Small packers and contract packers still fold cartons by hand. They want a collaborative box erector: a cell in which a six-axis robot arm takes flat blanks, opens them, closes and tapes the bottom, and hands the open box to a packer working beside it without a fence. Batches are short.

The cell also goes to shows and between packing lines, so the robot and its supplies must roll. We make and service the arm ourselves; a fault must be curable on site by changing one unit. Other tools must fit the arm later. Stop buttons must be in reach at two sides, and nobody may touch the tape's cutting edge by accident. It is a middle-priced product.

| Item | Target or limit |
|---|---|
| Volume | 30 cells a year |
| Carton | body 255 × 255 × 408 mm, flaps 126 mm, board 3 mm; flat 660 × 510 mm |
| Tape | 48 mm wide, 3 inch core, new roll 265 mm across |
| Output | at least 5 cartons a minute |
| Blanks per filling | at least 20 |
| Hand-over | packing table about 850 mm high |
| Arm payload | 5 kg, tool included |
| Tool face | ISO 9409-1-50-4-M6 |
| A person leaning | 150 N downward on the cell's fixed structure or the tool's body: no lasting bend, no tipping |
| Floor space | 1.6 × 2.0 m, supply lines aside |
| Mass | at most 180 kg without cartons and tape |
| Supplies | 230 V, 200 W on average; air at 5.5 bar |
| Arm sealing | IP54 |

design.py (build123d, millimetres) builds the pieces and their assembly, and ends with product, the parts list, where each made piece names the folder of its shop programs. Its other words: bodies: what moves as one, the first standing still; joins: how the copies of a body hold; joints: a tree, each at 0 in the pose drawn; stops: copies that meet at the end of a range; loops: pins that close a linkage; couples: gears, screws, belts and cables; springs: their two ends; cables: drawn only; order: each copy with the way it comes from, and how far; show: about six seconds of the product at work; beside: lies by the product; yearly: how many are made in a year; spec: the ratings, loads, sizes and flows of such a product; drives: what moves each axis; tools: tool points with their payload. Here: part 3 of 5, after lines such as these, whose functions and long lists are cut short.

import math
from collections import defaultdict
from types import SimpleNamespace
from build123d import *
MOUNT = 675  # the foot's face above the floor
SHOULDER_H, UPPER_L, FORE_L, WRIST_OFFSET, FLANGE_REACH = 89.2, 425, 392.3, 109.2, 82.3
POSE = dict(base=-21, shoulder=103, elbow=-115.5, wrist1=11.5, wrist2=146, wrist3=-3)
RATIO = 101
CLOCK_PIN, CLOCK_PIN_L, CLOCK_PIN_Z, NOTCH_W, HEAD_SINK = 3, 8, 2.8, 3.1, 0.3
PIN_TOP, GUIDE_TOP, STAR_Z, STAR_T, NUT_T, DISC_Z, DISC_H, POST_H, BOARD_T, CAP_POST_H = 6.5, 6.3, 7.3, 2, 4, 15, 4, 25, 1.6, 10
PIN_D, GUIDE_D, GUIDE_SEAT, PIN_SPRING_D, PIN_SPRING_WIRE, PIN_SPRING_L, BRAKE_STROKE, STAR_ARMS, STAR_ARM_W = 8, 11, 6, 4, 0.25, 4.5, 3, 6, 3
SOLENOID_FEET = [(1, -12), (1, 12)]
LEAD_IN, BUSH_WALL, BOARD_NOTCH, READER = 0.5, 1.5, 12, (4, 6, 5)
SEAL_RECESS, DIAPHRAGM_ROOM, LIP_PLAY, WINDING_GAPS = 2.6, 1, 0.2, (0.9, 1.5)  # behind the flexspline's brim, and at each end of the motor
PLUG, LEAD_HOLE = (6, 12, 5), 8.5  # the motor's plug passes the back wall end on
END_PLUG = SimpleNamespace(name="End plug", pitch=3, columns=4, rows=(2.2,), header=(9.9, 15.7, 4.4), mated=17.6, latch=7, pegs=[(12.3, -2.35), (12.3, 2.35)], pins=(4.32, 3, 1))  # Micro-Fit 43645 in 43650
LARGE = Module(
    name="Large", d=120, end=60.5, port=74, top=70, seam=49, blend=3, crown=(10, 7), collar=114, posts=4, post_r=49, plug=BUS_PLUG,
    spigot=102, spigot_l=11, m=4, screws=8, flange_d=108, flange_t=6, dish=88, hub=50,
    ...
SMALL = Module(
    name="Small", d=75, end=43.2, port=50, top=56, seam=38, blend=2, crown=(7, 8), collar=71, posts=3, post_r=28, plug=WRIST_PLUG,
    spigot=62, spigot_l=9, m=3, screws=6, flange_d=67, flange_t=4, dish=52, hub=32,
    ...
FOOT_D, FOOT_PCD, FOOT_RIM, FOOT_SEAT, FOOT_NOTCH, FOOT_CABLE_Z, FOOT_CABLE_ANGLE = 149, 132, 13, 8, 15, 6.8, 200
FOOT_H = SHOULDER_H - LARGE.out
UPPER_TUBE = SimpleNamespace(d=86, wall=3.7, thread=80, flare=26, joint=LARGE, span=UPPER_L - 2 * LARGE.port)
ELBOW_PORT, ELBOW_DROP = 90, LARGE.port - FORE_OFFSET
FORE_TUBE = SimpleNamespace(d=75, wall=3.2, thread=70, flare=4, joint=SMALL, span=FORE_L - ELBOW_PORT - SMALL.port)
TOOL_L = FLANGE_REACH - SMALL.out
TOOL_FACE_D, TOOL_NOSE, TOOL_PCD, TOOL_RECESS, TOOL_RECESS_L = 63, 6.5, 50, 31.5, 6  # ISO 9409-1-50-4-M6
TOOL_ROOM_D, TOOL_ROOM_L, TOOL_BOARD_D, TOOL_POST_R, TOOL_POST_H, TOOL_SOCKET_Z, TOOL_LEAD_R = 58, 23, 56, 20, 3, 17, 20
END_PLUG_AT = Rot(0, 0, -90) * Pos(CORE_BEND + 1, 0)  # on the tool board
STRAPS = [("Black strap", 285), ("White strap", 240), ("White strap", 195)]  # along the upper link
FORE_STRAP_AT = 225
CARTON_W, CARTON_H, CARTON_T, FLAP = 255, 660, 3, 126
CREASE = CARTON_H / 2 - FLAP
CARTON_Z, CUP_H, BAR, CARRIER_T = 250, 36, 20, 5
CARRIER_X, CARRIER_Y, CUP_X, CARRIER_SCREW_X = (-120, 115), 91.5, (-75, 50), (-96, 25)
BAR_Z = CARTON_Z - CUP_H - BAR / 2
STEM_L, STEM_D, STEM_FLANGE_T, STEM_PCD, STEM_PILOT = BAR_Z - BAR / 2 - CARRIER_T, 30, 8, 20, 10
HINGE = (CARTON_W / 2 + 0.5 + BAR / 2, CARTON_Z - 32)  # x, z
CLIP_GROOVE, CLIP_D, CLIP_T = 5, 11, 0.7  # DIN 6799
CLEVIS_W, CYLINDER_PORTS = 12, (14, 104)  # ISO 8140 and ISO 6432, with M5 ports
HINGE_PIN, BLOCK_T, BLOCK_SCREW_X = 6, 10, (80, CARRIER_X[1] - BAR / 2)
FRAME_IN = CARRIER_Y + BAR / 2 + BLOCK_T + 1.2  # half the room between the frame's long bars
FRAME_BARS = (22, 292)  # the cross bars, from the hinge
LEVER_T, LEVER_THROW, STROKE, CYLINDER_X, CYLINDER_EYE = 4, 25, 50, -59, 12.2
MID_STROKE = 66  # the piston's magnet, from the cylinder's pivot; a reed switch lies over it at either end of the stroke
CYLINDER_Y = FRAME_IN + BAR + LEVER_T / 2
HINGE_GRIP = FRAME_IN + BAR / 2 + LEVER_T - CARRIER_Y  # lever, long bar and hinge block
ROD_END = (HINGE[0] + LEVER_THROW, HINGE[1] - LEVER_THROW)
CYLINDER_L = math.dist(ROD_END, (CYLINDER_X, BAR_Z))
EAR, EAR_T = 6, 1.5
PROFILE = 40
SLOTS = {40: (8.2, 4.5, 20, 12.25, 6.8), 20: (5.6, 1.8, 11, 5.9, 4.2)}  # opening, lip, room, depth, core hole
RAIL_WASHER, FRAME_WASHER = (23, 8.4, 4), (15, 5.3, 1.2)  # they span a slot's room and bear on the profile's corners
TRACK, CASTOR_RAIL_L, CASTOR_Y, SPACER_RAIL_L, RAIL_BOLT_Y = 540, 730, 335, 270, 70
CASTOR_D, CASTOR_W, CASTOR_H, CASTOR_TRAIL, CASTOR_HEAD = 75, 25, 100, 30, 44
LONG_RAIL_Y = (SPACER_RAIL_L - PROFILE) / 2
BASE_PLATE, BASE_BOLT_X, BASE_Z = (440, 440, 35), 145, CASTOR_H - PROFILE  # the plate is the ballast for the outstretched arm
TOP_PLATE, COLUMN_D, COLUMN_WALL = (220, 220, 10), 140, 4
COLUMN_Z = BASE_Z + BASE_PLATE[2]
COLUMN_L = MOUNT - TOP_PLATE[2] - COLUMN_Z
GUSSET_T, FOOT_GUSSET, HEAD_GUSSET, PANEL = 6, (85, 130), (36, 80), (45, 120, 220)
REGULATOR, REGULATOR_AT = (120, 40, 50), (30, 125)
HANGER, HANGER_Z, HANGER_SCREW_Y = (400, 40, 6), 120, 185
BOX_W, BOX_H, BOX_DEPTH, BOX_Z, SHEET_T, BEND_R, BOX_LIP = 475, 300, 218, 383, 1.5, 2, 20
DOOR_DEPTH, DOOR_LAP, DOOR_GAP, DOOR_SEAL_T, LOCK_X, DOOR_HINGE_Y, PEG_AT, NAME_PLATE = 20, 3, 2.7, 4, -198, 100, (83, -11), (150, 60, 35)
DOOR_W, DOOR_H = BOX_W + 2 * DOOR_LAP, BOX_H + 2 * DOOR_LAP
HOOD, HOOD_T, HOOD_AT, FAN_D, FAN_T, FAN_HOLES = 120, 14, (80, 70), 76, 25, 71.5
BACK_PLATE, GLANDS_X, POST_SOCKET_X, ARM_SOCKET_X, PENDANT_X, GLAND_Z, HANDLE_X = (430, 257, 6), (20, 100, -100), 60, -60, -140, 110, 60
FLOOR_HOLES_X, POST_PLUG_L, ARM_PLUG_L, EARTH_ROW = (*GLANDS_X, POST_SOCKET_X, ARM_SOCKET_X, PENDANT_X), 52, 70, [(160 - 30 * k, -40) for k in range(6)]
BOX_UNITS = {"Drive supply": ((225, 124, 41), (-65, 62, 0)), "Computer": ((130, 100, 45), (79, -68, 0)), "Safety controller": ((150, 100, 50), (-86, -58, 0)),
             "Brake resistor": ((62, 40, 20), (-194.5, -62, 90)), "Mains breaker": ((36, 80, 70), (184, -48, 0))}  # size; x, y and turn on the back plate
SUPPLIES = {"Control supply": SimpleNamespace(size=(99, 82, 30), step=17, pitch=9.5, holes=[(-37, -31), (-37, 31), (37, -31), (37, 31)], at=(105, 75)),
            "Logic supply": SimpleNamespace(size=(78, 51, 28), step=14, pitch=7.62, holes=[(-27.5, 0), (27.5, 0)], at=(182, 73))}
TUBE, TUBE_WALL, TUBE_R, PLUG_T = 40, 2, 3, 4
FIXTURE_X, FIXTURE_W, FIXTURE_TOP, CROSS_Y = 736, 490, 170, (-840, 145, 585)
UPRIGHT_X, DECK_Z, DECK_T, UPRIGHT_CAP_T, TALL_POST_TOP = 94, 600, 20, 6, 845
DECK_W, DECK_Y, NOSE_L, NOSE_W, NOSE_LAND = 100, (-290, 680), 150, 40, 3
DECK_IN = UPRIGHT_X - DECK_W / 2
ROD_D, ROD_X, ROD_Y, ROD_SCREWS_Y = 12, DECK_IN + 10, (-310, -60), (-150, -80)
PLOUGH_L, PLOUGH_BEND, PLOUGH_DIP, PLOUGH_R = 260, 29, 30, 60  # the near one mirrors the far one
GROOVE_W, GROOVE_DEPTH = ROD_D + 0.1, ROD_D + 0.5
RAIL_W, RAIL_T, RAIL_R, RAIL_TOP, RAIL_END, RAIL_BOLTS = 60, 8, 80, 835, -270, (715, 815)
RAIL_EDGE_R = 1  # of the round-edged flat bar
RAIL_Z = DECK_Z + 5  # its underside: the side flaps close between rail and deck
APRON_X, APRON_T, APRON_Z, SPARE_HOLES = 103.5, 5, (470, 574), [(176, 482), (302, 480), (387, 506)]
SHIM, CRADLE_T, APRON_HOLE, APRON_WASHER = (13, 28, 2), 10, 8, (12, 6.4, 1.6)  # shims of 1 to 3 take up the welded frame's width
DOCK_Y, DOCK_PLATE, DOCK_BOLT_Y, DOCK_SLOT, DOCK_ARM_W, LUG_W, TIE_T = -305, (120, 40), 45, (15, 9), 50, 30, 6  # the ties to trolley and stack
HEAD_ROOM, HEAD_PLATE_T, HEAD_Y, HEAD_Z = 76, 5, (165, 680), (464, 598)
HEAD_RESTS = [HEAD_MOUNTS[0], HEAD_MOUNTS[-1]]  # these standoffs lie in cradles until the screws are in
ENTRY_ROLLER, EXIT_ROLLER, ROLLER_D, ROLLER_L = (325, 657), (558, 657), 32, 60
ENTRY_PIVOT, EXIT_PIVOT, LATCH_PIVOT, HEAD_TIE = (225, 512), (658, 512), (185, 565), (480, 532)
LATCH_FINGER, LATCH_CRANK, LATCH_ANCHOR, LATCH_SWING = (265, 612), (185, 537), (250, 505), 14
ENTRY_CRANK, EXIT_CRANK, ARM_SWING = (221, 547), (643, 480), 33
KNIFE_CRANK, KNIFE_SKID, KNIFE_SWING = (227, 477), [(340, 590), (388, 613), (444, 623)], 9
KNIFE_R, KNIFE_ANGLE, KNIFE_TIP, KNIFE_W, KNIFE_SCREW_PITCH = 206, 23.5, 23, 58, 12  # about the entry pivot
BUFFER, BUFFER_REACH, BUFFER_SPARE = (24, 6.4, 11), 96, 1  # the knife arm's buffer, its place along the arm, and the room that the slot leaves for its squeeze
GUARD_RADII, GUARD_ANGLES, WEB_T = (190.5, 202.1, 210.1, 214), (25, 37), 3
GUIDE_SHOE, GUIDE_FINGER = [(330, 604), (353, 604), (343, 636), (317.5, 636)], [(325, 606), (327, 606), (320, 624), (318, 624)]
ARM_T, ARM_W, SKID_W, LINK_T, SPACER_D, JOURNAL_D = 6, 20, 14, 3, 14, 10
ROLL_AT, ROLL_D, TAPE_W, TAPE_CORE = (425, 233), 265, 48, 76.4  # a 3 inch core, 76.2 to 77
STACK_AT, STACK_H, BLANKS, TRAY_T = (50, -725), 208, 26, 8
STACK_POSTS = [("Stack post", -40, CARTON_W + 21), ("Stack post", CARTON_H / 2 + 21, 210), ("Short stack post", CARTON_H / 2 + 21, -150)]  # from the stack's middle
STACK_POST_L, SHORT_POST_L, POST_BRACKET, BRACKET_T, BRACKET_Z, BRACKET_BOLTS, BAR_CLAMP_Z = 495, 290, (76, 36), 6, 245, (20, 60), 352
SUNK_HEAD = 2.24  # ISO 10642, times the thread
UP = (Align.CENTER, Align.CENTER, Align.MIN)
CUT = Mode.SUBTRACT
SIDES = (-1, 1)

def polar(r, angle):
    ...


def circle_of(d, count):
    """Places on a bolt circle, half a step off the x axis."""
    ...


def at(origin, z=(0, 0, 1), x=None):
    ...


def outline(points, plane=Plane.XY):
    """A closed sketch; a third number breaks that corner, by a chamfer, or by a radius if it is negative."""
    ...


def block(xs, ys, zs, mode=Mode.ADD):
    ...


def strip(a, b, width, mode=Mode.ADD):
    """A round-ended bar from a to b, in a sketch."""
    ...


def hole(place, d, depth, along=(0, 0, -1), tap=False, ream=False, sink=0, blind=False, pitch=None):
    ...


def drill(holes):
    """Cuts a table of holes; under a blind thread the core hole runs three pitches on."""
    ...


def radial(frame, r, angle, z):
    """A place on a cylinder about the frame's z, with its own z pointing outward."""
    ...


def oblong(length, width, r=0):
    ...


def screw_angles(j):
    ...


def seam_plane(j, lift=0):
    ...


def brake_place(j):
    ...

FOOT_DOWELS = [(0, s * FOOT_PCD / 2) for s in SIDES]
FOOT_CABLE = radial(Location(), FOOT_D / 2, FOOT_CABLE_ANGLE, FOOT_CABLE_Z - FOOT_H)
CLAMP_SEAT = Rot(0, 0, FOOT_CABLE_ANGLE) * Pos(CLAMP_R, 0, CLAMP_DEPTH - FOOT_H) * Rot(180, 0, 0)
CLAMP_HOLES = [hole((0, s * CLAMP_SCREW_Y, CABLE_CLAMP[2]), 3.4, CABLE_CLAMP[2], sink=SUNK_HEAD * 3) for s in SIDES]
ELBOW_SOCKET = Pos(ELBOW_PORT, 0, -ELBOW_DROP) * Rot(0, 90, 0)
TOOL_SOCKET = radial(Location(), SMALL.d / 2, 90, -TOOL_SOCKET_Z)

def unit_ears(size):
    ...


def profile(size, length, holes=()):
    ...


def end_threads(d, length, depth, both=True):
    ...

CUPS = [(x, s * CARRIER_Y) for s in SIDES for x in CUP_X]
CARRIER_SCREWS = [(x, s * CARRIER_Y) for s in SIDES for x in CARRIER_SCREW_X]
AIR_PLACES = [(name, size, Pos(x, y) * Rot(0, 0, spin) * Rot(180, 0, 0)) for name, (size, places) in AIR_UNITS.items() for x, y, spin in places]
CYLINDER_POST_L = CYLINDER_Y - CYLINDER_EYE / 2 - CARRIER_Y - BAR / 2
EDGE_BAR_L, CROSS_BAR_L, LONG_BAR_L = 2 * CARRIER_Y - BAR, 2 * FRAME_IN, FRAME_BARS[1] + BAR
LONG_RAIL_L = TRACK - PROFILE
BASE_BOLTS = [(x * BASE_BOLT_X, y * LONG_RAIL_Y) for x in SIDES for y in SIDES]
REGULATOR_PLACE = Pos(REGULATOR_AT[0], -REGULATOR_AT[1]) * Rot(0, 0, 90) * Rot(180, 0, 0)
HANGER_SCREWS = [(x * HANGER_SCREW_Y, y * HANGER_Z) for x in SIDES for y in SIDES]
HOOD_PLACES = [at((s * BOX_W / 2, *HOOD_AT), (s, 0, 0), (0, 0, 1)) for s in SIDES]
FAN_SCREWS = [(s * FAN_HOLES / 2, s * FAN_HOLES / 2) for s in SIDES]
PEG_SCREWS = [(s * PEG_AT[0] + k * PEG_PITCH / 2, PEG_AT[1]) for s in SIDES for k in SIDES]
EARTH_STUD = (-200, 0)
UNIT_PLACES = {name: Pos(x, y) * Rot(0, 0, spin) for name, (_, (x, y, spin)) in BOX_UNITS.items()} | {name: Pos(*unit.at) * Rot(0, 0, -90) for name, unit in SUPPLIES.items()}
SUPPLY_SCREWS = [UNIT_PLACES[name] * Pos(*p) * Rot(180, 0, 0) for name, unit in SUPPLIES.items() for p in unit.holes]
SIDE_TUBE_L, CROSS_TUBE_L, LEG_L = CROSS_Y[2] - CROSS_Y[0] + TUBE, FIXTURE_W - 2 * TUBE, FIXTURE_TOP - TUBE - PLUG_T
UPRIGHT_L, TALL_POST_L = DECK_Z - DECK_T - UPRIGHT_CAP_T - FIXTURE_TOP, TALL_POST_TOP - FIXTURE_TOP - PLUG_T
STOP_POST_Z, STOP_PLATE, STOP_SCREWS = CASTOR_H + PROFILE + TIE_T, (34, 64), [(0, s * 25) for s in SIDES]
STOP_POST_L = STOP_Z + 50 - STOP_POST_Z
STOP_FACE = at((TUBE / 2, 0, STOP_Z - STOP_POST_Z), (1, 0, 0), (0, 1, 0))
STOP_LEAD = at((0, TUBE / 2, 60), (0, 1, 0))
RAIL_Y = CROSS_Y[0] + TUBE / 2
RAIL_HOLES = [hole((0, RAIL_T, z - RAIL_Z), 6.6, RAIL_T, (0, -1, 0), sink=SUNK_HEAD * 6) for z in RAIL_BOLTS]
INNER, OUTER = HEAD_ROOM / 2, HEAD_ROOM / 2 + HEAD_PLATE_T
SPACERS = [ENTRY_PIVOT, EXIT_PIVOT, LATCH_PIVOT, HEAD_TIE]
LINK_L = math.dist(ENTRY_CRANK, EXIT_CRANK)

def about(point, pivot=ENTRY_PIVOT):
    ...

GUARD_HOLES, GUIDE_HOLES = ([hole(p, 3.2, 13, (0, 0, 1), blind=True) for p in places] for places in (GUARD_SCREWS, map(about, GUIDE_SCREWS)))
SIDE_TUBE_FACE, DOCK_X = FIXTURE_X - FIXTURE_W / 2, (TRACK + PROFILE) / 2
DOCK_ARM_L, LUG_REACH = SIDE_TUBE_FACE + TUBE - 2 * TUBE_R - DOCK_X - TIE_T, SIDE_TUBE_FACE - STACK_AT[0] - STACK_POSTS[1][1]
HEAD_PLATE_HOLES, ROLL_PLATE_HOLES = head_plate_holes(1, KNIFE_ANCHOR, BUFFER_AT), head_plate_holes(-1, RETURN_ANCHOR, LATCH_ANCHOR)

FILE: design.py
def head_plate(holes, slots, roll_arm=False):
    """A side plate of the tape head, about the entry arm's pivot; the cranks' posts pass through slots, whose ends stop the arms; the knife arm returns onto a buffer"""
    with BuildPart() as part:
        with BuildSketch():
            with Locations(about((sum(HEAD_Y) / 2, sum(HEAD_Z) / 2))):
                RectangleRounded(HEAD_Y[1] - HEAD_Y[0], HEAD_Z[1] - HEAD_Z[0], 6)
            if roll_arm:
                strip(about((ROLL_AT[0], HEAD_Z[0])), about(ROLL_AT), 48)
                with Locations(about(ROLL_AT)):
                    Circle(4.1, mode=CUT)
            for pivot, crank, swing, *spares in slots:
                lever = Vector(about(crank, pivot))
                before, beyond = (math.copysign(1, swing) * math.degrees(spare / lever.length) for spare in spares)
                with BuildLine(mode=Mode.PRIVATE) as track:
                    CenterArc(about(pivot), lever.length, math.degrees(math.atan2(lever.Y, lever.X)) - before, swing + before + beyond)
                SlotArc(track.wire(), JOURNAL_D + 0.6, mode=CUT)
            with Locations(*map(about, SPACERS)):
                Circle(3.2, mode=CUT)
        extrude(amount=HEAD_PLATE_T)
        drill(holes)
    return part.part


STOP_TRIM = -0.26  # takes a slot's side play off its ends


def make_head_plate(): return head_plate(HEAD_PLATE_HOLES, [(ENTRY_PIVOT, KNIFE_CRANK, -KNIFE_SWING, BUFFER_SPARE, STOP_TRIM)])


def make_roll_plate():
    slots = [(ENTRY_PIVOT, ENTRY_CRANK, -ARM_SWING, 2, 2), (EXIT_PIVOT, EXIT_CRANK, ARM_SWING, STOP_TRIM, STOP_TRIM), (LATCH_PIVOT, LATCH_CRANK, -LATCH_SWING, STOP_TRIM, STOP_TRIM)]
    return head_plate(ROLL_PLATE_HOLES, slots, roll_arm=True)


def make_arm_link():
    with BuildPart() as part:
        with BuildSketch():
            strip((0, 0), (LINK_L, 0), ARM_W)
            with Locations((0, 0), (LINK_L, 0)):
                Circle(JOURNAL_D / 2 + 0.15, mode=CUT)
        extrude(amount=LINK_T)
    return part.part


def make_tape_knife():
    """A toothed, bevelled blade in its holder, which screws to the knife arm at z = 0."""
    with BuildPart() as part:
        block((-3, 3), (-10, 10), (-KNIFE_W, 0))
        extrude(outline([(-0.6, 10), (0.6, 10), (0.6, KNIFE_TIP - 5), (-0.6, KNIFE_TIP)], Plane.XY.offset(-KNIFE_W)), KNIFE_W - 3, dir=(0, 0, 1))
        with Locations(*((0, KNIFE_TIP, z + 0.5) for z in range(2 - KNIFE_W, -4, 5))):
            Box(4, 3.4, 3.4, rotation=(45, 0, 0), mode=CUT)
        drill([hole((0, s * KNIFE_SCREW_PITCH / 2, 0), 4, 12) for s in SIDES])
    return part.part


def make_knife_guard():
    """Two cheeks on the entry arm, 8 apart and 25 above the teeth, of which the latch's play takes 4; the latch keeps them there until its finger, 160 ahead of the blade, is pressed"""
    inner, near, far, outer = GUARD_RADII
    section = [(inner, 0), (outer, 0), (outer, ROLLER_L), (far, ROLLER_L, 1), (far, WEB_T), (near, WEB_T), (near, ROLLER_L, 1), (inner, ROLLER_L)]
    with BuildPart() as part:
        revolve(outline(section, Plane.XZ.rotated((0, 0, GUARD_ANGLES[0]))), Axis.Z, GUARD_ANGLES[1] - GUARD_ANGLES[0])
        drill(GUARD_HOLES)
    return part.part


def make_tape_guide():
    """The tape runs between shoe and finger; a rib on the finger and two on the shoe cup it, so that its cut end stands before the roller"""
    shoe, finger = ([about(p) for p in points] for points in (GUIDE_SHOE, GUIDE_FINGER))
    middle = INNER - ARM_T
    with BuildPart() as part:
        extrude(outline([finger[0], *shoe, finger[3]]), WEB_T, dir=(0, 0, 1))
        for points in (shoe, finger):
            extrude(outline(points), ROLLER_L, dir=(0, 0, 1))
        for shift, z in ((1.6, middle), (2.8, middle - 20), (2.8, middle + 20)):
            extrude(outline([(y + shift, h) for y, h in finger], Plane.XY.offset(z)), 1, both=True)
        drill(GUIDE_HOLES)
    return part.part


def strip_holes(side):
    return [*(hole((side * UPRIGHT_X, y, DECK_T), 6.6, DECK_T, sink=SUNK_HEAD * 6 + 2 * HEAD_SINK) for y in CROSS_Y[1:]),
            *(hole((side * ROD_X, y, 0), 5.5, DECK_T - GROOVE_DEPTH + 0.2, (0, 0, 1)) for y in ROD_SCREWS_Y)]


def deck_strip(side):
    """Its nose is a ramp that starts below the plough."""
    front, rear = DECK_Y
    plan = [(0, front), (NOSE_W, front), (DECK_W, front + NOSE_L), (DECK_W, rear), (0, rear)]
    with BuildPart() as part:
        extrude(outline([(side * (DECK_IN + x), y) for x, y in plan]), DECK_T, dir=(0, 0, 1))
        extrude(outline([(front, NOSE_LAND), (front + NOSE_L, DECK_T), (front, DECK_T)], Plane.YZ), FIXTURE_W, both=True, mode=CUT)
        with BuildSketch(Plane.XY.offset(DECK_T)):
            strip((side * ROD_X, front), (side * ROD_X, ROD_Y[1]), GROOVE_W)
        extrude(amount=-GROOVE_DEPTH, mode=CUT)
        drill(strip_holes(side))
    return part.part


ROD_HOLES = [hole((0, y, -ROD_D / 2), 5, ROD_D, (0, 0, 1), tap=True) for y in ROD_SCREWS_Y]


def plough_way(side):
    """Outward and down: the way that a folding rod is bent."""
    out, down = polar(1, PLOUGH_DIP)
    return Vector(side * out, 0, -down)


def plough_tip(side):
    ahead, aside = polar(PLOUGH_L, PLOUGH_BEND)
    return Vector(0, ROD_Y[0] - ahead, 0) + plough_way(side) * aside


def folding_rod(side):
    with BuildPart() as part:
        with BuildLine() as path:
            FilletPolyline((0, ROD_Y[1], 0), (0, ROD_Y[0], 0), plough_tip(side), radius=PLOUGH_R)
        with BuildSketch(Plane.XZ.offset(-ROD_Y[1])):
            Circle(ROD_D / 2)
        sweep(path=path.wire())
        chamfer([face.edge() for face in part.faces().filter_by(GeomType.PLANE)], 1)
        drill(ROD_HOLES)
    return part.part


def make_deck_strip(): return deck_strip(-1)
def make_far_deck_strip(): return deck_strip(1)
def make_folding_rod(): return folding_rod(-1)
def make_far_folding_rod(): return folding_rod(1)


def make_folding_rail():
    high, long = RAIL_TOP - RAIL_Z, RAIL_END - RAIL_Y
    with BuildPart() as part:
        extrude(outline([(0, high), (0, 0, -RAIL_R - RAIL_T), (long, 0), (long, RAIL_T), (RAIL_T, RAIL_T, -RAIL_R), (RAIL_T, high)], Plane.YZ), RAIL_W / 2, both=True)
        fillet([e for e in part.faces().filter_by(Plane.YZ).edges() if e.length > 2 * RAIL_T], RAIL_EDGE_R)
        drill(RAIL_HOLES)
    return part.part


def make_tube_plug():
    inside = TUBE - 2 * TUBE_WALL
    with BuildPart() as part:
        extrude(outline(oblong(TUBE, TUBE, TUBE_R)), PLUG_T)
        extrude(outline(oblong(inside - 1.5, inside - 1.5, 2)), -14)
        for z in (-12, -8, -4):  # lamellae, drawn bent; free they are 1 over the tube
            extrude(outline(oblong(inside + 0.06, inside + 0.06, 2), Plane.XY.offset(z)), 1)
        extrude(outline(oblong(inside - 5, inside - 5)), -14, mode=CUT)
    return part.part


# ================= Blank stack =================
TRAY_HOLES = [hole((x, y, 0), 8.5, TRAY_T, (0, 0, 1), sink=SUNK_HEAD * 8) for _, x, y in STACK_POSTS]
POST_HOLES = end_threads(8, STACK_POST_L, 24, both=False)


def make_stack_post(): return profile(PROFILE, STACK_POST_L, POST_HOLES)
def make_short_stack_post(): return profile(PROFILE, SHORT_POST_L, POST_HOLES)


def make_stack_tray():  # the posts' feet, joined under the stack
    with BuildPart() as part:
        with BuildSketch():
            RectangleRounded(CARTON_H, 2 * CARTON_W, 10)
            RectangleRounded(CARTON_H - 160, 2 * CARTON_W - 160, 20, mode=CUT)
            with Locations(*(p[1:] for p in STACK_POSTS)):
                RectangleRounded(PROFILE + 20, PROFILE + 20, 5)
        extrude(amount=TRAY_T)
        drill(TRAY_HOLES)
    return part.part


def make_blank_stack():
    step = STACK_H / BLANKS

    def side_view(half, plane):
        edge = [(half - 0.7 * (k % 2 == 0), k * step / 2) for k in range(2 * BLANKS + 1)]
        return outline([*edge, *((-x, z) for x, z in edge[::-1])], plane)

    with BuildPart() as part:
        extrude(side_view(CARTON_H / 2, Plane.XZ), CARTON_H, both=True)
        extrude(side_view(CARTON_W, Plane.YZ), CARTON_H, both=True, mode=Mode.INTERSECT)
        for end in SIDES:
            block((end * CARTON_H / 2, end * (CARTON_H / 2 - FLAP)), (-4, 4), (0, STACK_H), CUT)
        with GridLocations(2 * CREASE, 2 * CARTON_W, 2, 2):  # the flaps' creases notch the folded edges
            Box(6, 6, STACK_H, align=UP, rotation=(0, 0, 45), mode=CUT)
    return part.part


def make_post_bracket():
    """A die-cast angle with two cheeks, for a 40 profile."""
    leg, width = POST_BRACKET
    with BuildPart() as part:
        extrude(outline([(0, 0), (leg, 0), (leg, BRACKET_T), (BRACKET_T, leg), (0, leg)], Plane.XZ), width / 2, both=True)
        block((BRACKET_T, leg), (4 - width / 2, width / 2 - 4), (BRACKET_T, leg), CUT)
        drill([h for step in BRACKET_BOLTS for h in (hole((0, 0, step), 8.5, BRACKET_T, (1, 0, 0)), hole((step, 0, 0), 8.5, BRACKET_T, (0, 0, 1)))])
    return part.part


def make_bar_clamp():
    """A one-hand bar clamp, set to a profile's width."""
    jaw = PROFILE / 2
    with BuildPart() as part:
        block((-jaw - 20, 290), (45, 62), (-2.5, 2.5))
        extrude(outline([(-jaw, -15), (-jaw, 70), (-jaw - 32, 70, -8), (-jaw - 16, -15, -4)]), 12, both=True)
        extrude(outline([(jaw, -15), (jaw + 16, -15, -4), (jaw + 40, 35), (125, 35, -8), (125, 72), (150, 150, -6), (120, 156, -6), (95, 85), (85, 140, -4), (70, 140, -4), (68, 72), (jaw, 72)]), 12, both=True)
    return part.part


# ================= Where each copy stands, what it moves with, and how it gets there =================
PLACES, BODIES = defaultdict(list), defaultdict(list, frame=[])
ORDER, JOINS, JOINTS, COUPLES, DRIVES, STOPS, LOOPS, SPRINGS, CABLES = ([] for _ in range(9))
DOWN, FLIP = (0, 0, -1), Rot(180, 0, 0)


def point(place, p=(0, 0, 0)):
    return [round(v, 4) for v in (place * Pos(*p)).position]


def direction(place, way=(0, 0, 1)):
    return [round(v, 6) for v in ((place * Pos(*way)).position - place.position).normalized()]


def put(steps, name, places, body="frame", way=(0, 0, 1), travel=40, together=False, **joins):
    """Sets copies of a piece in place; each comes from its own way, and joins name what it is pressed, glued or welded to."""
    names, last = [], None
    for place in places if isinstance(places, list) else [places]:
        PLACES[name].append(place)
        names.append(copy := f"{name}-{len(PLACES[name])}")
        BODIES[body].append(copy)
        if together or direction(place, way) == last:
            steps[-1]["put"].append(copy)
        else:
            steps.append({"put": [copy], "from": (last := direction(place, way)), "travel": travel})
        JOINS.extend([copy, other, kind] for kind, others in joins.items() for other in ([others] if isinstance(others, str) else others))
    return names if isinstance(places, list) else names[0]


def fit(steps, name, group, way, travel):
    steps += [{"group": name, "steps": group}, {"put": ["@" + name], "from": list(way), "travel": travel}]


def joint(name, on, moves, place, kind="hinge", **more):
    JOINTS.append({"name": name, "type": kind, "on": on, "moves": moves, "at": point(place), "axis": direction(place), **more})


def via(body, place, p, way):
    return [body, point(place, p), direction(place, way)]


def back(run):
    return [[body, p, [-v for v in way]] for body, p, way in run[::-1]]


def cable(d, run, finish="black rubber"):
    CABLES.append({"d": d, "finish": finish, "through": run})


WORLD = Location()
# Every screw of the arm, the gripper and the tape head is set with medium thread locker

# ---- Trolley and pedestal ----
trolley, pedestal = [], []
DOCK = at((DOCK_X, DOCK_Y, CASTOR_H + PROFILE / 2), (1, 0, 0), (0, -1, 0))  # the fixture is bolted to the far castor rail here
DOCK_BOLTS = [DOCK * Pos(s * DOCK_BOLT_Y, 0) for s in SIDES]
STOP_FOOT = at((-TRACK / 2, -DOCK_Y, CASTOR_H + PROFILE), (0, 0, 1), (0, 1, 0))  # the stop post is bolted to the other castor rail here, clear of the cabinet's door
STOP_BOLTS = [STOP_FOOT * Pos(s * DOCK_BOLT_Y, 0) for s in SIDES]


def rail_bolts(screw, places, steps=trolley):
    put(steps, "Rail washer", places)
    put(steps, screw, [place * Pos(0, 0, RAIL_WASHER[2]) for place in places], travel=105)


put(trolley, "Long rail", [at((-LONG_RAIL_L / 2, s * LONG_RAIL_Y, BASE_Z - PROFILE / 2), (1, 0, 0), (0, 1, 0)) for s in SIDES])
for x, y in BASE_BOLTS:
    put(trolley, "Slot nut", Pos(x, y, BASE_Z - SLOTS[PROFILE][1]), way=(x, 0, 0), travel=130)

for end in SIDES:
    x = end * TRACK / 2
    put(trolley, "Spacer rail", at((x, SPACER_RAIL_L / 2, BASE_Z - PROFILE / 2), (0, -1, 0), (1, 0, 0)), way=(end, 0, 0))
    rail_bolts("Screw M8x65", [at((x + end * PROFILE / 2, s * LONG_RAIL_Y, BASE_Z - PROFILE / 2), (end, 0, 0)) for s in SIDES])
    put(trolley, "Spacer rail", at((x, SPACER_RAIL_L / 2, BASE_Z + PROFILE / 2), (0, -1, 0), (1, 0, 0)), way=(0, 1, 0))
    rail = put(trolley, "Castor rail", at((x, CASTOR_RAIL_L / 2, CASTOR_H + PROFILE / 2), (0, -1, 0), (1, 0, 0)), way=(0, 1, 0))
    for y in (-RAIL_BOLT_Y, RAIL_BOLT_Y, -CASTOR_Y, CASTOR_Y):
        put(trolley, "Slot nut", at((x, y, CASTOR_H + SLOTS[PROFILE][1]), DOWN, (0, y, 0)), way=(1, 0, 0), travel=CASTOR_RAIL_L / 2 - abs(y) + 20)
    put(trolley, "Slot nut", [place * Pos(0, 0, -SLOTS[PROFILE][1]) for place in (DOCK_BOLTS if end > 0 else STOP_BOLTS)], way=(1, 0, 0), travel=DOCK_PLATE[0] + 20)
    rail_bolts("Screw M8x95", [at((x, s * RAIL_BOLT_Y, BASE_Z - PROFILE), DOWN) for s in SIDES])
    put(trolley, "Rail cap", [at((x, s * CASTOR_RAIL_L / 2, CASTOR_H + PROFILE / 2), (0, s, 0), (1, 0, 0)) for s in SIDES], press=rail)
    for side in SIDES:
        name, place = f"castor {len(PLACES['Castor head']) + 1}", Pos(x, side * CASTOR_Y, CASTOR_H) * Rot(0, 0, 175)
        axle = place * Pos(CASTOR_TRAIL, 0, CASTOR_D / 2 - CASTOR_H) * Rot(90, 0, 0)
        put(trolley, "Castor head", place, way=DOWN)
        put(trolley, "Castor fork", place, name, together=True)
        put(trolley, "Castor pedal", place, name, together=True)
        put(trolley, "Castor wheel", axle, name + " wheel", together=True)
        joint(name + " swivel", "frame", name, place)
        joint(name + " roll", name, name + " wheel", axle)
base_plate = put(pedestal, "Base plate", Pos(0, 0, BASE_Z))
column = put(pedestal, "Column", Pos(0, 0, COLUMN_Z), weld=base_plate)  # MIG fillets, as on the fixture
top_plate = put(pedestal, "Top plate", Pos(0, 0, COLUMN_Z + COLUMN_L), weld=column)
put(pedestal, "Foot gusset", [Rot(0, 0, a) * Pos(COLUMN_D / 2, GUSSET_T / 2, COLUMN_Z) * Rot(90, 0, 0) for a in (0, 90, 180, 270)], way=(1, 0, 0), travel=160, weld=[column, base_plate])
put(pedestal, "Head gusset", [Rot(0, 0, a) * Pos(COLUMN_D / 2, -GUSSET_T / 2, COLUMN_Z + COLUMN_L) * Rot(-90, 0, 0) for a in (90, 180, 270)], way=(1, 0, 0), travel=60, weld=[column, top_plate])
AIR_PANEL = Pos(COLUMN_D / 2, GUSSET_T / 2, COLUMN_Z + COLUMN_L) * Rot(90, 0, 0)
put(pedestal, "Air panel", AIR_PANEL, way=(1, 0, 0), travel=60, weld=[column, top_plate])
BOX = at((-COLUMN_D / 2 - HANGER[2], 0, BOX_Z), (-1, 0, 0), (0, -1, 0))
put(pedestal, "Hanger", [BOX * Pos(0, s * HANGER_Z, -HANGER[2]) for s in SIDES], weld=column)
fit(ORDER, "trolley", trolley, (0, 0, 1), 50)
fit(ORDER, "pedestal", pedestal, (0, 0, 1), 120)
put(ORDER, "Screw M8x45", [Pos(*p, COLUMN_Z) for p in BASE_BOLTS], travel=50)


def mount_unit(steps, name, size, place, body="frame"):
    put(steps, name, place, body, travel=60)
    put(steps, "Screw M4x6", [place * Pos(*ear, EAR_T) for ear in unit_ears(size)], body)


mount_unit(ORDER, "Filter regulator", REGULATOR, AIR_PANEL * REGULATOR_PLACE)

# ---- Arm ----
FOOT = Pos(0, 0, MOUNT + FOOT_H)
M1 = FOOT * Pos(0, 0, LARGE.out) * Rot(0, 0, POSE["base"] - 90)
M2 = M1 * LARGE.socket * Pos(0, 0, LARGE.out) * Rot(0, 0, POSE["shoulder"] + 90)
M3 = M2 * Pos(UPPER_L, 0, 0) * Rot(0, 0, 180)
ELBOW = M3 * Rot(0, 0, POSE["elbow"] + 180) * Pos(0, 0, -LARGE.out)
M4 = ELBOW * Pos(FORE_L, 0, -ELBOW_DROP) * Rot(0, 180, 0)
M5 = M4 * Rot(0, 0, -90 - POSE["wrist1"]) * Pos(0, 0, -SMALL.out) * SMALL.socket.inverse()
M6 = M5 * Rot(0, 0, -POSE["wrist2"]) * Pos(0, 0, -SMALL.out) * SMALL.socket.inverse()
TOOL = M6 * Rot(0, 0, -90 - POSE["wrist3"]) * Pos(0, 0, -SMALL.out)
GRIP = TOOL * Pos(0, 0, -TOOL_L) * FLIP
# axis, size, module, the collar on its output, the housing's link, the output's link
AXES = [("base", LARGE, M1, FOOT, "shoulder link", "frame"), ("shoulder", LARGE, M2, M1 * LARGE.socket, "upper arm", "shoulder link"),
        ("elbow", LARGE, M3, ELBOW, "upper arm", "forearm"), ("wrist 1", SMALL, M4, M5 * SMALL.socket, "forearm", "wrist link 1"),
        ("wrist 2", SMALL, M5, M6 * SMALL.socket, "wrist link 1", "wrist link 2"), ("wrist 3", SMALL, M6, TOOL, "wrist link 2", "tool")]


def board_fittings(j):
    """The motor's and brake's plugs and the encoder readers on a drive board: name, radius, angle, and 1 on top or -1 below."""
    return [("Motor plug", j.lead_r, j.lead_angle, 1),
            ("Optical reader", j.disc_d / 2 - 1.5, j.reader_angle, -1), ("Magnetic reader", j.magnet_d / 2 + 0.5 + READER[0] / 2, 25, -1), ("Brake plug", j.brake_plug_r, j.brake_plug_angle, 1)]


def over_rim(body, place, j, rising, pole):
    """A lead that comes up past a drive board and arches over into a plug on top of it."""
    top, step = j.board_z + BOARD_T + PLUG[2] - 1, Vector(pole) - Vector(rising)
    crest = Vector(*rising, top + step.length / 2) + step / 2
    return [*(via(body, place, (*rising, z), (0, 0, 1)) for z in (j.board_z - 2, top)), via(body, place, tuple(crest), tuple(step)), via(body, place, (*pole, top), DOWN)]


def build_module(axis, j, M, socket, case, output):
    """One joint, built on the bench: from the output end first, then from the cap end."""
    steps, flange, brake, board, rotor, size = [], [], [], [], f"{axis} rotor", j.name
    OUT, deep = socket * Pos(0, 0, j.out), dict(way=DOWN, travel=j.end + j.deck + 25)

    def level(z):
        return M * Pos(0, 0, z)

    shell = put(steps, f"{size} housing", M, case)
    stack = put(steps, f"{size} stator", M, case, **deep, glue=shell)
    put(steps, f"{size} windings", M, case, together=True)
    put(steps, f"{size} wave spring", level(j.wall_z + j.bearing[2]), case, **deep)
    shaft = put(spindle := [], f"{size} rotor shaft", M, rotor)
    magnets = put(spindle, f"{size} rotor", M, rotor, travel=70, glue=shaft)
    put(spindle, f"{size} bearing outer ring", level(j.wall_z), case)
    put(spindle, f"{size} bearing inner ring", level(j.wall_z), rotor, together=True, press=shaft)
    fit(steps, f"{axis} spindle", spindle, direction(M, DOWN), deep["travel"])
    holder = put(seal := [], f"{size} seal plate", level(j.seat), case, glue=shell)  # on sealant, which keeps the grease from its rim
    put(seal, f"{size} lip seal", level(j.seat), case, DOWN, press=holder)
    fit(steps, f"{axis} seal", seal, direction(M, DOWN), 60)
    cam = put(steps, f"{size} wave generator", M, rotor, DOWN, 60, press=shaft)
    spline = put(steps, f"{size} flexspline", M, case, together=True)
    put(steps, f"{size} roller bearing ring", M, case, together=True)
    rigid = put(steps, f"{size} circular spline", OUT, output, together=True)
    put(steps, f"Screw M{j.m}x{j.gear_screw}", [M * Pos(*p, j.seat - j.ring_l) * FLIP for p in circle_of(j.gear_pcd, j.gear_screws)], case, travel=55)
    disc = put(flange, f"{size} output flange", OUT, output)
    put(flange, f"{size} cable bush", OUT, output, DOWN, press=disc)
    tube = put(flange, f"{size} cable tube", OUT * Pos(0, 0, j.nose + 1.5), output, glue=disc)
    put(steps, f"{size} bearing outer ring", level(j.face - j.bearing[2] - 0.5), output, DOWN, glue=disc)
    put(steps, f"{size} bearing inner ring", level(j.face - j.bearing[2] - 0.5), rotor, together=True, press=shaft)
    fit(steps, f"{axis} flange", flange, direction(M, DOWN), 130)
    put(steps, f"Screw M{j.m}x{j.output_screw}", [socket * Pos(*p) * FLIP for p in circle_of(j.spline_pcd, j.spline_screws)], output)
    put(steps, f"{size} slide ring", socket, output, DOWN)
    put(steps, "Clocking pin", clocking_pin(j, socket), output, press=disc)
    put(steps, f"{size} star wheel", level(j.deck + STAR_Z) * Rot(0, 0, j.brake_angle), rotor)
    # The star wheel slips at 1.8 N m (small: 0.35), which is 182 (35) at the joint: over the drive's peak and under the gear's limit of 369 (70); it is listed with the rotor
    put(steps, f"{size} slip spring", level(j.deck + STAR_Z + STAR_T), rotor)
    put(steps, f"{size} ring nut", level(j.deck + STAR_Z + STAR_T + j.slip_l), rotor, glue=shaft)
    seat, latch = M * brake_place(j), f"{axis} brake"
    put(steps, "Brake pin guide", seat, case, travel=60, press=shell)
    spring = put(steps, "Brake spring", seat * Pos(0, 0, -GUIDE_SEAT), case, travel=60)
    pin = put(brake, "Brake pin", seat, latch)
    coil = put(brake, "Solenoid", seat, case)
    plunger = put(brake, "Solenoid plunger", seat, latch, together=True, glue=pin)  # locked in its thread
    fit(steps, f"{axis} latch", brake, direction(M), 60)
    put(steps, "Screw M3x5", [seat * Pos(*p, 1) for p in SOLENOID_FEET], case, travel=50)
    put(steps, f"{size} encoder disc", level(j.deck + DISC_Z), rotor, glue=shaft)
    put(steps, f"{size} magnet ring", level(j.board_z - 4.5), output, glue=tube)
    posts = [Pos(*polar(j.post_r, a)) for a in j.post_angles]
    put(steps, "Board post", [level(j.deck) * p for p in posts], case, travel=55)
    pcb = put(board, f"{size} drive board", level(j.board_z) * Rot(0, 0, j.board_turn), case)
    put(board, j.plug.name, [level(j.board_z + BOARD_T) * place for place in (j.in_plug, j.out_plug)], case, solder=pcb)
    for name, r, angle, side in board_fittings(j):
        put(board, name, level(j.board_z) * Rot(0, 0, angle) * Pos(r, 0) * (Pos(0, 0, BOARD_T) if side > 0 else FLIP), case, solder=pcb)
    put(board, f"{size} tube bush", level(j.board_z), case, DOWN, press=pcb)
    fit(steps, f"{axis} board", board, direction(M), 40)
    put(steps, "Cap post", [level(j.board_z + BOARD_T) * p for p in posts], case)

    carried = axis in ("base", "shoulder")  # these two housings turn with the link that follows
    rest = POSE[axis.replace(" ", "")]
    # No axis has a stop; the controller's limits keep the links off each other, the pedestal and the floor.
    joint(axis, *((output, case) if carried else (case, output)), M if j is LARGE else M * FLIP, range=[-360 - rest, 360 - rest])
    joint(rotor, case, rotor, M if j is LARGE else M * FLIP)
    COUPLES.append({"follows": rotor, "drive": axis, "ratio": -RATIO if carried else RATIO, "between": [cam, spline if carried else rigid], "unit": True})
    # Rated: the gear's. At 75% through the gear the peak asks 2 N m of the large motor and 0.37 of the small; full speed is 3,030 rpm.
    DRIVES.append({"joint": axis, "by": [stack, magnets], "rated": 87 if j is LARGE else 10, "peak": 150 if j is LARGE else 28, "speed": 180, "brake": True})
    # Drawn with power on: the solenoid holds the pin under the star wheel, and without power the spring lifts it between the arms.
    joint(latch, case, latch, seat, "slide", range=[0, BRAKE_STROKE])
    STOPS.extend({"joint": latch, "at": end, "between": [plunger, coil]} for end in (0, BRAKE_STROKE))
    SPRINGS.append({"copy": spring, "from": [case, point(seat, (0, 0, -GUIDE_SEAT))], "to": [latch, point(seat, (0, 0, PIN_SPRING_L - GUIDE_SEAT))]})
    # The spring gives 0.28 N raised and 0.57 N down. The rotor first backs off the pin; 48 V for 0.1 s (750 ampere-turns) then pull 0.75 N across the full gap,
    # and a quarter of that current holds 1.5 N across the 0.5 mm that is left.
    DRIVES.append({"joint": latch, "by": [coil, plunger], "rated": 0.75, "peak": 1.5, "speed": 100})
    lead, brake_lead = M * Rot(0, 0, j.lead_angle), M * Rot(0, 0, j.brake_plug_angle)
    for k, colour in zip((-1, 0, 1), ("orange plastic", "yellow plastic", "blue plastic")):  # the three phases
        cable(1.5, [via(case, lead, (j.lead_r, 1.8 * k, z), (0, 0, 1)) for z in (j.wall_z - WINDING_GAPS[1], j.deck + 1)] + over_rim(case, lead, j, (j.notch_r, 1.8 * k), (j.lead_r, 3.5 * k)), colour)
    for y, colour in ((-1.3, "red plastic"), (1.3, "black plastic")):
        cable(1, [via(case, seat, (3, -4.6, 14 + y / 2), (0.5, -1, 0))] + over_rim(case, brake_lead, j, ((j.board_d + j.room_d) / 4, y), (j.brake_plug_r, y)), colour)
    return steps


def clocking_pin(j, socket):
    return radial(socket, j.collar / 2 - 1 - CLOCK_PIN_L, 0, -CLOCK_PIN_Z)


def close_collar(j, socket, body, collar):
    put(ORDER, f"Sunk screw M{j.m}x{j.collar_screw}", [radial(socket, j.collar / 2 - HEAD_SINK, a, -j.screw_z) for a in screw_angles(j)], body, travel=20)
    put(ORDER, f"{j.name} band", socket * Pos(0, 0, -j.band_w), body, press=collar)
    ORDER[-1] = {"put": ORDER[-1]["put"], "in_place": "opened"}


def build_tube(name, t, start, finish, body):
    tube = put(steps := [], f"{name} tube", start * Pos(0, 0, t.flare), body)
    for socket in (start, finish):
        end = put(steps, f"{name} tube end", socket, body, DOWN, glue=tube)  # bonded in its thread, in a jig that lines up both clocking pins
        put(steps, "Clocking pin", clocking_pin(t.joint, socket), body, press=end)
    fit(ORDER, f"{name} link", steps, direction(start), 30)
    return tube


def join_module(k, socket, body, collar, way=(0, 0, 1)):
    fit(ORDER, f"{AXES[k][0]} module", MODULES[k], direction(socket, way), 30)
    close_collar(AXES[k][1], socket, body, collar)


put(ORDER, "Foot dowel", [Pos(*p, MOUNT - TOP_PLATE[2]) for p in FOOT_DOWELS], press=top_plate)
foot = put(base := [], "Foot", FOOT)
put(base, "Foot bush", FOOT * FOOT_CABLE, travel=60, press=foot)
put(base, "Cable clamp", FOOT * CLAMP_SEAT)
put(base, "Sunk screw M3x10", [FOOT * CLAMP_SEAT * Pos(h.at) for h in CLAMP_HOLES])
fit(ORDER, "foot", base, (0, 0, 1), 40)
put(ORDER, "Screw M8x16", [Pos(*p, MOUNT + FOOT_SEAT) for p in circle_of(FOOT_PCD, 4)], travel=45)
MODULES = [build_module(*axis) for axis in AXES]
join_module(0, FOOT, "frame", foot)
join_module(1, M1 * LARGE.socket, "shoulder link", "Large housing-1")
upper_tube = build_tube("Upper", UPPER_TUBE, M2 * LARGE.socket, M3 * LARGE.socket, "upper arm")
close_collar(LARGE, M2 * LARGE.socket, "upper arm", "Large housing-2")
join_module(2, M3 * LARGE.socket, "upper arm", "Large housing-3", DOWN)
elbow_piece = put(ORDER, "Elbow piece", ELBOW, "forearm", DOWN)
close_collar(LARGE, ELBOW, "forearm", elbow_piece)
forearm_tube = build_tube("Forearm", FORE_TUBE, ELBOW * ELBOW_SOCKET, M4 * SMALL.socket, "forearm")
close_collar(SMALL, ELBOW * ELBOW_SOCKET, "forearm", elbow_piece)
join_module(3, M4 * SMALL.socket, "forearm", "Small housing-1", DOWN)
join_module(4, M5 * SMALL.socket, "wrist link 1", "Small housing-2", DOWN)
join_module(5, M6 * SMALL.socket, "wrist link 2", "Small housing-3", DOWN)
tool_flange = put(tool := [], "Tool flange", TOOL, "tool")
TOOL_BOARD = TOOL * Pos(0, 0, TOOL_POST_H - TOOL_ROOM_L)
put(tool, "Tool socket", TOOL * TOOL_SOCKET, "tool")
put(tool, "Tool board post", [TOOL * Pos(s * TOOL_POST_R, 0, -TOOL_ROOM_L) for s in SIDES], "tool")
tool_board = put(tool_pcb := [], "Tool board", TOOL_BOARD, "tool")
put(tool_pcb, END_PLUG.name, TOOL_BOARD * Pos(0, 0, BOARD_T) * END_PLUG_AT, "tool", solder=tool_board)
put(tool_pcb, "Tool plug", TOOL_BOARD * Rot(0, 0, 90) * Pos(TOOL_LEAD_R, 0, BOARD_T), "tool", solder=tool_board)
fit(tool, "tool board", tool_pcb, direction(TOOL), 30)
put(tool, "Screw M3x10", [TOOL_BOARD * Pos(s * TOOL_POST_R, 0, BOARD_T) for s in SIDES], "tool")
fit(ORDER, "tool flange", tool, direction(TOOL, DOWN), 30)
close_collar(SMALL, TOOL, "tool", tool_flange)
for k, (_, j, M, _, case, _) in enumerate(AXES):
    put(ORDER, f"{j.name} gasket", M * Location(seam_plane(j)), case, glue=f"{j.name} housing-{k % 3 + 1}")
    put(ORDER, f"{j.name} cap", M, case)
    put(ORDER, f"Screw M3x{j.cap_screw}", [M * Pos(*polar(j.post_r, a), j.top - 5) for a in j.post_angles], case, travel=20)

# ---- Gripper ----
put(gripper := [], "Carrier plate", CARRIER := GRIP * Pos(0, 0, STEM_L), "tool")
for side, word in zip(SIDES, ("upper", "lower")):
    put(bar := [], "Cup bar", GRIP * Pos(0, side * CARRIER_Y, BAR_Z), "tool")
    put(bar, "Cylinder post", GRIP * at((CYLINDER_X, side * (CARRIER_Y + BAR / 2), BAR_Z), (0, side, 0)), "tool")
    put(bar, "Screw M5x30", GRIP * at((CYLINDER_X, side * (CARRIER_Y - BAR / 2), BAR_Z), (0, -side, 0)), "tool")
    fit(gripper, f"{word} cup bar", bar, direction(GRIP), 40)
put(gripper, "Screw M5x16", [CARRIER * Pos(*p) * FLIP for p in CARRIER_SCREWS], "tool")
put(gripper, "Edge bar", [GRIP * at((x, -EDGE_BAR_L / 2, BAR_Z), (0, 1, 0), (0, 0, 1)) for x in (CARRIER_X[0] + BAR / 2, BLOCK_SCREW_X[1])], "tool", (1, 0, 0))
for name, size, place in AIR_PLACES:
    mount_unit(gripper, name, size, CARRIER * place, "tool")
for x, y in CUPS:
    put(gripper, "Cup fitting", GRIP * Pos(x, y, CARTON_Z - CUP_H), "tool")
    put(gripper, "Suction cup", GRIP * Pos(x, y, CARTON_Z - CUP_H), "tool", together=True)
    put(gripper, "Push-in elbow", GRIP * at((x, y, BAR_Z - BAR / 2), DOWN, (-x, 0, 0)), "tool")


def beside_carrier(side, xz, y):
    """A place at the carrier's top or bottom edge, facing outward."""
    return GRIP * at((xz[0], side * y, xz[1]), (0, side, 0), (1, 0, 0))


def across_hinge(y, thickness):
    return GRIP * at((HINGE[0], y + thickness / 2, HINGE[1]), (0, -1, 0), (1, 0, 0))


def clipped_pin(name, place, grip, body, **joins):
    pin = put(gripper, name, place, body, travel=50, **joins)
    put(gripper, "Pin clip", place * Pos(0, 0, -grip - 0.3 - CLIP_T), body, (1, 0, 0), 20, snap=pin)


BAR_SIDE = CARRIER_Y + BAR / 2
for side in SIDES:
    hinge_block = put(gripper, "Hinge block", across_hinge(side * (BAR_SIDE + BLOCK_T / 2), BLOCK_T), "tool", (0, 0, -side))
    put(gripper, "Hinge bush", beside_carrier(side, HINGE, BAR_SIDE + BLOCK_T), "tool", press=hinge_block)
    for x, y, length in ((CARRIER_X[0] + BAR / 2, BAR_SIDE, 30), (BLOCK_SCREW_X[0], BAR_SIDE + BLOCK_T, 30), (BLOCK_SCREW_X[1], BAR_SIDE + BLOCK_T, 40)):
        put(gripper, f"Screw M5x{length}", beside_carrier(side, (x, BAR_Z), y), "tool", travel=50)
for side, word in zip(SIDES, ("upper", "lower")):
    long_bar = put(gripper, "Frame long bar", GRIP * Pos(HINGE[0], side * (FRAME_IN + BAR / 2), HINGE[1] - BAR / 2), "fold frame", (0, side, 0))
    if side < 0:
        put(gripper, "Frame cross bar", [GRIP * at((HINGE[0], -FRAME_IN, HINGE[1] + z), (0, 1, 0), (1, 0, 0)) for z in FRAME_BARS], "fold frame", (1, 0, 0))
    lever = put(gripper, "Fold lever", across_hinge(side * CYLINDER_Y, LEVER_T), "fold frame", (0, 0, -side))
    clipped_pin("Hinge pin", beside_carrier(side, HINGE, FRAME_IN + BAR + LEVER_T), HINGE_GRIP, "fold frame", press=[lever, long_bar])
    put(gripper, "Frame washer", beside_carrier(side, (HINGE[0], HINGE[1] + FRAME_BARS[1]), FRAME_IN + BAR), "fold frame")
    for z, y, length in zip(FRAME_BARS, (FRAME_IN + BAR + LEVER_T, FRAME_IN + BAR + FRAME_WASHER[2]), (35, 30)):
        put(gripper, f"Screw M5x{length}", beside_carrier(side, (HINGE[0], HINGE[1] + z), y), "fold frame")
    barrel, piston, pivot = f"{word} cylinder", f"{word} piston", (CYLINDER_X, BAR_Z)
    place = GRIP * Pos(CYLINDER_X, side * CYLINDER_Y, BAR_Z) * Rot(0, 90 + math.degrees(math.asin((BAR_Z - ROD_END[1]) / CYLINDER_L)), 0)
    case = put(gripper, "Cylinder barrel", place, barrel, (1, 0, 0))
    ram = put(gripper, "Cylinder rod", place, piston, together=True)
    put(gripper, "Cylinder pivot", beside_carrier(side, pivot, BAR_SIDE + CYLINDER_POST_L), "tool")
    clipped_pin("Clevis pin", beside_carrier(side, ROD_END, CYLINDER_Y + CLEVIS_W / 2), CLEVIS_W, piston)
    put(gripper, "Cylinder fitting", [radial(place, 10, 0, z) for z in CYLINDER_PORTS], barrel)
    put(gripper, "Reed switch", place * Pos(0, 0, MID_STROKE + side * STROKE / 2), barrel, clamp=case)
    gripper[-1] = {"put": gripper[-1]["put"], "in_place": "opened"}  # only its band is flexible, and is closed round the barrel
    joint(barrel, "tool", barrel, beside_carrier(1, pivot, side * CYLINDER_Y), range=[-6, 6])
    joint(piston, barrel, piston, place, "slide", range=[-STROKE, 0])
    STOPS.extend({"joint": piston, "at": end, "between": [ram, case]} for end in (-STROKE, 0))
    LOOPS.append({"between": [piston, "fold frame"], "at": point(beside_carrier(side, ROD_END, CYLINDER_Y)), "axis": direction(GRIP, (0, 1, 0))})
joint("fold", "tool", "fold frame", beside_carrier(1, HINGE, 0), range=[0, 90])
DRIVES.append({"joint": "fold", "by": ["Cylinder barrel-1", "Cylinder rod-1"], "rated": 4.5, "peak": 5.2, "speed": 180})
stem = put(adapter := [], "Gripper stem", GRIP, "tool")
put(adapter, "Pin 6x12", GRIP * Pos(0, -TOOL_PCD / 2, -5), "tool", DOWN, press=stem)
fit(ORDER, "adapter", adapter, direction(GRIP), 30)
put(ORDER, "Screw M6x16", [GRIP * Pos(*p, STEM_FLANGE_T) for p in circle_of(TOOL_PCD, 4)], "tool", travel=STEM_L + 20)
fit(ORDER, "gripper", gripper, direction(GRIP), 60)
put(ORDER, "Screw M5x16", [CARRIER * Pos(*p, CARRIER_T) for p in circle_of(STEM_PCD, 4)], "tool")
UPPER_EYES = [M2 * at((x, 0, 0), (1, 0, 0), (0, *polar(1, 25))) for _, x in STRAPS]
FORE_EYE = ELBOW * at((FORE_STRAP_AT, 0, -ELBOW_DROP), (1, 0, 0), (0, *polar(1, 255)))
for name, place, body, tube in [*((name, eye, "upper arm", upper_tube) for (name, _), eye in zip(STRAPS, UPPER_EYES)), ("Forearm strap", FORE_EYE, "forearm", forearm_tube)]:
    ORDER.append({"put": [put([], name, place, body, tie=tube)], "in_place": "wound"})


# ---- Controller ----
def earth_point(steps, place, body, panel):
    """A stud on bare metal, with washer, lug and nut; gives the place where the lead leaves the lug"""
    put(steps, "Earth stud", place, body, travel=20, weld=panel)
    for name, z in (("Earth washer", 0.8), ("Earth lug", 1.3), ("Nut M4", 2.1)):
        put(steps, name, place * Pos(0, 0, z), body, travel=20)
    return place * Pos(11, 0, 5.8)


shell = put(cabinet := [], "Cabinet shell", BOX)
LIDS = [BOX * at((0, s * BOX_H / 2, BOX_DEPTH / 2), (0, -s, 0), (-s, 0, 0)) for s in SIDES]
floor = put(cabinet, "Cabinet floor", LIDS[0], way=DOWN, weld=shell)  # TIG seams
put(cabinet, "Cabinet roof", LIDS[1], way=DOWN, weld=shell)
DOOR = BOX * Pos(0, 0, BOX_DEPTH + DOOR_GAP + SHEET_T)
DOOR_HINGES = [DOOR * at((DOOR_W / 2 + 5, s * DOOR_HINGE_Y, -DOOR_DEPTH - 1.5), (0, 1, 0), (1, 0, 0)) for s in SIDES]
knuckles = put(cabinet, "Fixed hinge half", DOOR_HINGES, way=(1, 0, 0), weld=shell)
BOX_EARTHS = [earth_point(cabinet, LIDS[0] * Pos(*p, SHEET_T), "frame", floor) for p in EARTH_ROW]
GEAR_TRAY = BOX * Pos(0, 0, SHEET_T + BACK_PLATE[2])
put(gear := [], "Back plate", BOX * Pos(0, 0, SHEET_T))
for name in SUPPLIES:
    put(gear, name, GEAR_TRAY * UNIT_PLACES[name])
put(gear, "Sunk screw M3x8", [BOX * Pos(0, 0, SHEET_T) * place for place in SUPPLY_SCREWS])
fit(cabinet, "back plate", gear, direction(BOX), BOX_DEPTH + 20)
put(cabinet, "Door seal", BOX * Pos(0, 0, BOX_DEPTH), glue=shell)
put(cabinet, "Cable gland", [LIDS[0] * Pos(x, BOX_DEPTH / 2 - GLAND_Z) for x in GLANDS_X], way=DOWN)
put(cabinet, "Pendant socket", LIDS[0] * Pos(PENDANT_X, BOX_DEPTH / 2 - GLAND_Z), way=DOWN)  # the pendant is plugged in for teaching only
put(cabinet, "Arm socket", ARM_SOCKET := LIDS[0] * Pos(ARM_SOCKET_X, BOX_DEPTH / 2 - GLAND_Z), way=DOWN)
put(cabinet, "Post socket", POST_SOCKET := LIDS[0] * Pos(POST_SOCKET_X, BOX_DEPTH / 2 - GLAND_Z), way=DOWN)
put(cabinet, "Gland nut", [LIDS[0] * Pos(x, BOX_DEPTH / 2 - GLAND_Z, SHEET_T) for x in FLOOR_HOLES_X])
put(cabinet, "Handle", LIDS[1] * FLIP)
put(cabinet, "Screw M4x10", [LIDS[1] * Pos(s * HANDLE_X, 0, SHEET_T) for s in SIDES])
for place in HOOD_PLACES:  # one fan blows in, the other out
    put(cabinet, "Filter hood", BOX * place)
    put(cabinet, "Fan", BOX * place * Pos(0, 0, -SHEET_T - FAN_T), way=(2, 0, -1), travel=65)
    put(cabinet, "Screw M4x35", [BOX * place * Pos(*p, -SHEET_T - FAN_T) * FLIP for p in FAN_SCREWS])
fit(ORDER, "cabinet", cabinet, direction(BOX), 60)
put(ORDER, "Screw M6x16", [GEAR_TRAY * Pos(*p) for p in HANGER_SCREWS], travel=20)
put(ORDER, "Arm plug", ARM_SOCKET, way=DOWN, travel=30)
put(ORDER, "Post plug", POST_SOCKET, way=DOWN, travel=30)
for name, (size, _) in BOX_UNITS.items():
    mount_unit(ORDER, name, size, GEAR_TRAY * UNIT_PLACES[name])
for name, z in (("Earth washer", 0), ("Earth lug", 0.5), ("Earth screw", 1.3)):
    put(ORDER, name, GEAR_TRAY * Pos(*EARTH_STUD, z))
STOP_POST = STOP_FOOT * Pos(0, 0, TIE_T) * Rot(0, 0, 90)
stop_post = put(stand := [], "Stop post", STOP_POST)
put(stand, "Docking plate", STOP_FOOT, way=DOWN, weld=stop_post)
put(stand, "Tube plug", STOP_POST * Pos(0, 0, STOP_POST_L), press=stop_post)
put(stand, "Post bush", STOP_POST * STOP_LEAD, press=stop_post)
TROLLEY_STOP_AT = STOP_POST * STOP_FACE * Pos(0, 0, SHEET_T)
put(trolley_stop := [], "Stop plate", STOP_POST * STOP_FACE)
put(trolley_stop, "Stop button", TROLLEY_STOP_AT)
put(trolley_stop, "Stop contacts", TROLLEY_STOP_AT, way=DOWN)
fit(stand, "trolley stop", trolley_stop, (-1, 0, 0), 50)
put(stand, "Screw M4x6", [TROLLEY_STOP_AT * Pos(*p) for p in STOP_SCREWS])
fit(ORDER, "stop post", stand, (0, 0, 1), 50)
rail_bolts("Screw M8x20", [place * Pos(0, 0, TIE_T) for place in STOP_BOLTS], ORDER)
door = put(front := [], "Cabinet door", DOOR, "door")
put(front, "Door hinge half", DOOR_HINGES, "door", (1, 0, 0), weld=door)
put(front, "Name plate", DOOR * Pos(0, NAME_PLATE[2]), "door", glue=door)
put(front, "Pendant peg", [DOOR * Pos(s * PEG_AT[0], PEG_AT[1]) for s in SIDES], "door")
put(front, "Screw M4x8", [DOOR * Pos(*p, -SHEET_T) * FLIP for p in PEG_SCREWS], "door")
LOCK = DOOR * Pos(LOCK_X, 0)
put(front, "Lock body", LOCK, "door")
put(front, "Lock plug", LOCK, "lock", together=True)
put(front, "Lock nut", LOCK * Pos(0, 0, -SHEET_T - 4), "door", DOWN)
DOOR_EARTH = earth_point(front, DOOR * Pos(180, -60, -SHEET_T) * FLIP, "door", door)
put(ORDER, "Lock cam", LOCK, "lock")
ORDER[-1] = {"put": ORDER[-1]["put"], "path": [[0, -20, 0], [-60, 0, 0]]}
fit(ORDER, "door", front, direction(BOX), 60)
for place, knuckle in zip(DOOR_HINGES, knuckles):
    put(ORDER, "Door pin", place, travel=55, press=knuckle)
joint("lock", "door", "lock", LOCK, range=[0, 90], holds_by=["Lock plug-1", "Lock body-1"])
joint("door", "frame", "door", DOOR_HINGES[0], range=[0, 180], after={"lock": 90}, holds_by="hand")

# ---- Fixture ----
FIXTURE = Pos(FIXTURE_X, 0, 0)
SIDE_X, FRAME_Z = (FIXTURE_W - TUBE) / 2, FIXTURE_TOP - TUBE / 2
side_tubes = put(fixture := [], "Side tube", [FIXTURE * at((s * SIDE_X, CROSS_Y[0] - TUBE / 2, FRAME_Z), (0, 1, 0), (1, 0, 0)) for s in SIDES])
cross_tubes = put(fixture, "Cross tube", [FIXTURE * at((-CROSS_TUBE_L / 2, y, FRAME_Z), (1, 0, 0), (0, -1, 0)) for y in CROSS_Y], way=(0, -1, 0), travel=50, weld=side_tubes)
legs = [(put(fixture, "Leg", place := FIXTURE * Pos(s * SIDE_X, y, PLUG_T), way=DOWN, weld=tube), place) for s, tube in zip(SIDES, side_tubes) for y in CROSS_Y[::2]]
TALL_POST = FIXTURE * Pos(0, CROSS_Y[0], FIXTURE_TOP)
tall_post = put(fixture, "Tall post", TALL_POST, weld=cross_tubes[0])
dock_arm = put(fixture, "Docking arm", Pos(DOCK_X + TIE_T + DOCK_ARM_L / 2, DOCK_Y, FIXTURE_TOP - TUBE - TIE_T), way=DOWN, weld=side_tubes[0])
put(fixture, "Docking plate", DOCK, way=DOWN, weld=dock_arm)
STACK = Pos(*STACK_AT, 0)
LUGS = [STACK * at((x, y + PROFILE / 2, FRAME_Z), (0, 1, 0), (1, 0, 0)) for _, x, y in STACK_POSTS[1:]]
put(fixture, "Stack lug", LUGS, way=(-1, 0, 0), weld=side_tubes[0])


def in_head(x, yz=ENTRY_PIVOT):
    """A place in the tape head, x from its middle; its own z runs across the tape."""
    return FIXTURE * at((x, *yz), (1, 0, 0), (0, 1, 0))


def outside_head(side, x, yz):
    return in_head(side * x, yz) * (FLIP if side < 0 else WORLD)


def inside_apron(side, thickness, places):
    return [in_head(side * (APRON_X - thickness / 2) - thickness / 2, p) for p in places]


for side in SIDES:
    uprights = [put(fixture, "Upright", FIXTURE * Pos(side * UPRIGHT_X, y, FIXTURE_TOP), weld=tube) for y, tube in zip(CROSS_Y[1:], cross_tubes[1:])]
    apron = put(fixture, "Apron", in_head(side * (APRON_X + APRON_T / 2) - APRON_T / 2), way=(0, 0, side), weld=uprights)
    put(fixture, "Head cradle", inside_apron(side, CRADLE_T, HEAD_RESTS), way=(0, 0, -side), weld=apron)
    for y, upright in zip(CROSS_Y[1:], uprights):
        put(fixture, "Upright cap", FIXTURE * Pos(side * UPRIGHT_X, y, FIXTURE_TOP + UPRIGHT_L), weld=upright)
for leg, place in legs:
    put(fixture, "Tube plug", place * FLIP, press=leg)
for side, tube in zip(SIDES, side_tubes):
    put(fixture, "Tube plug", [FIXTURE * at((side * SIDE_X, y + s * TUBE / 2, FRAME_Z), (0, s, 0), (1, 0, 0)) for s, y in zip(SIDES, CROSS_Y[::2])], press=tube)
put(fixture, "Tube plug", FIXTURE * Pos(0, CROSS_Y[0], FIXTURE_TOP + TALL_POST_L), press=tall_post)
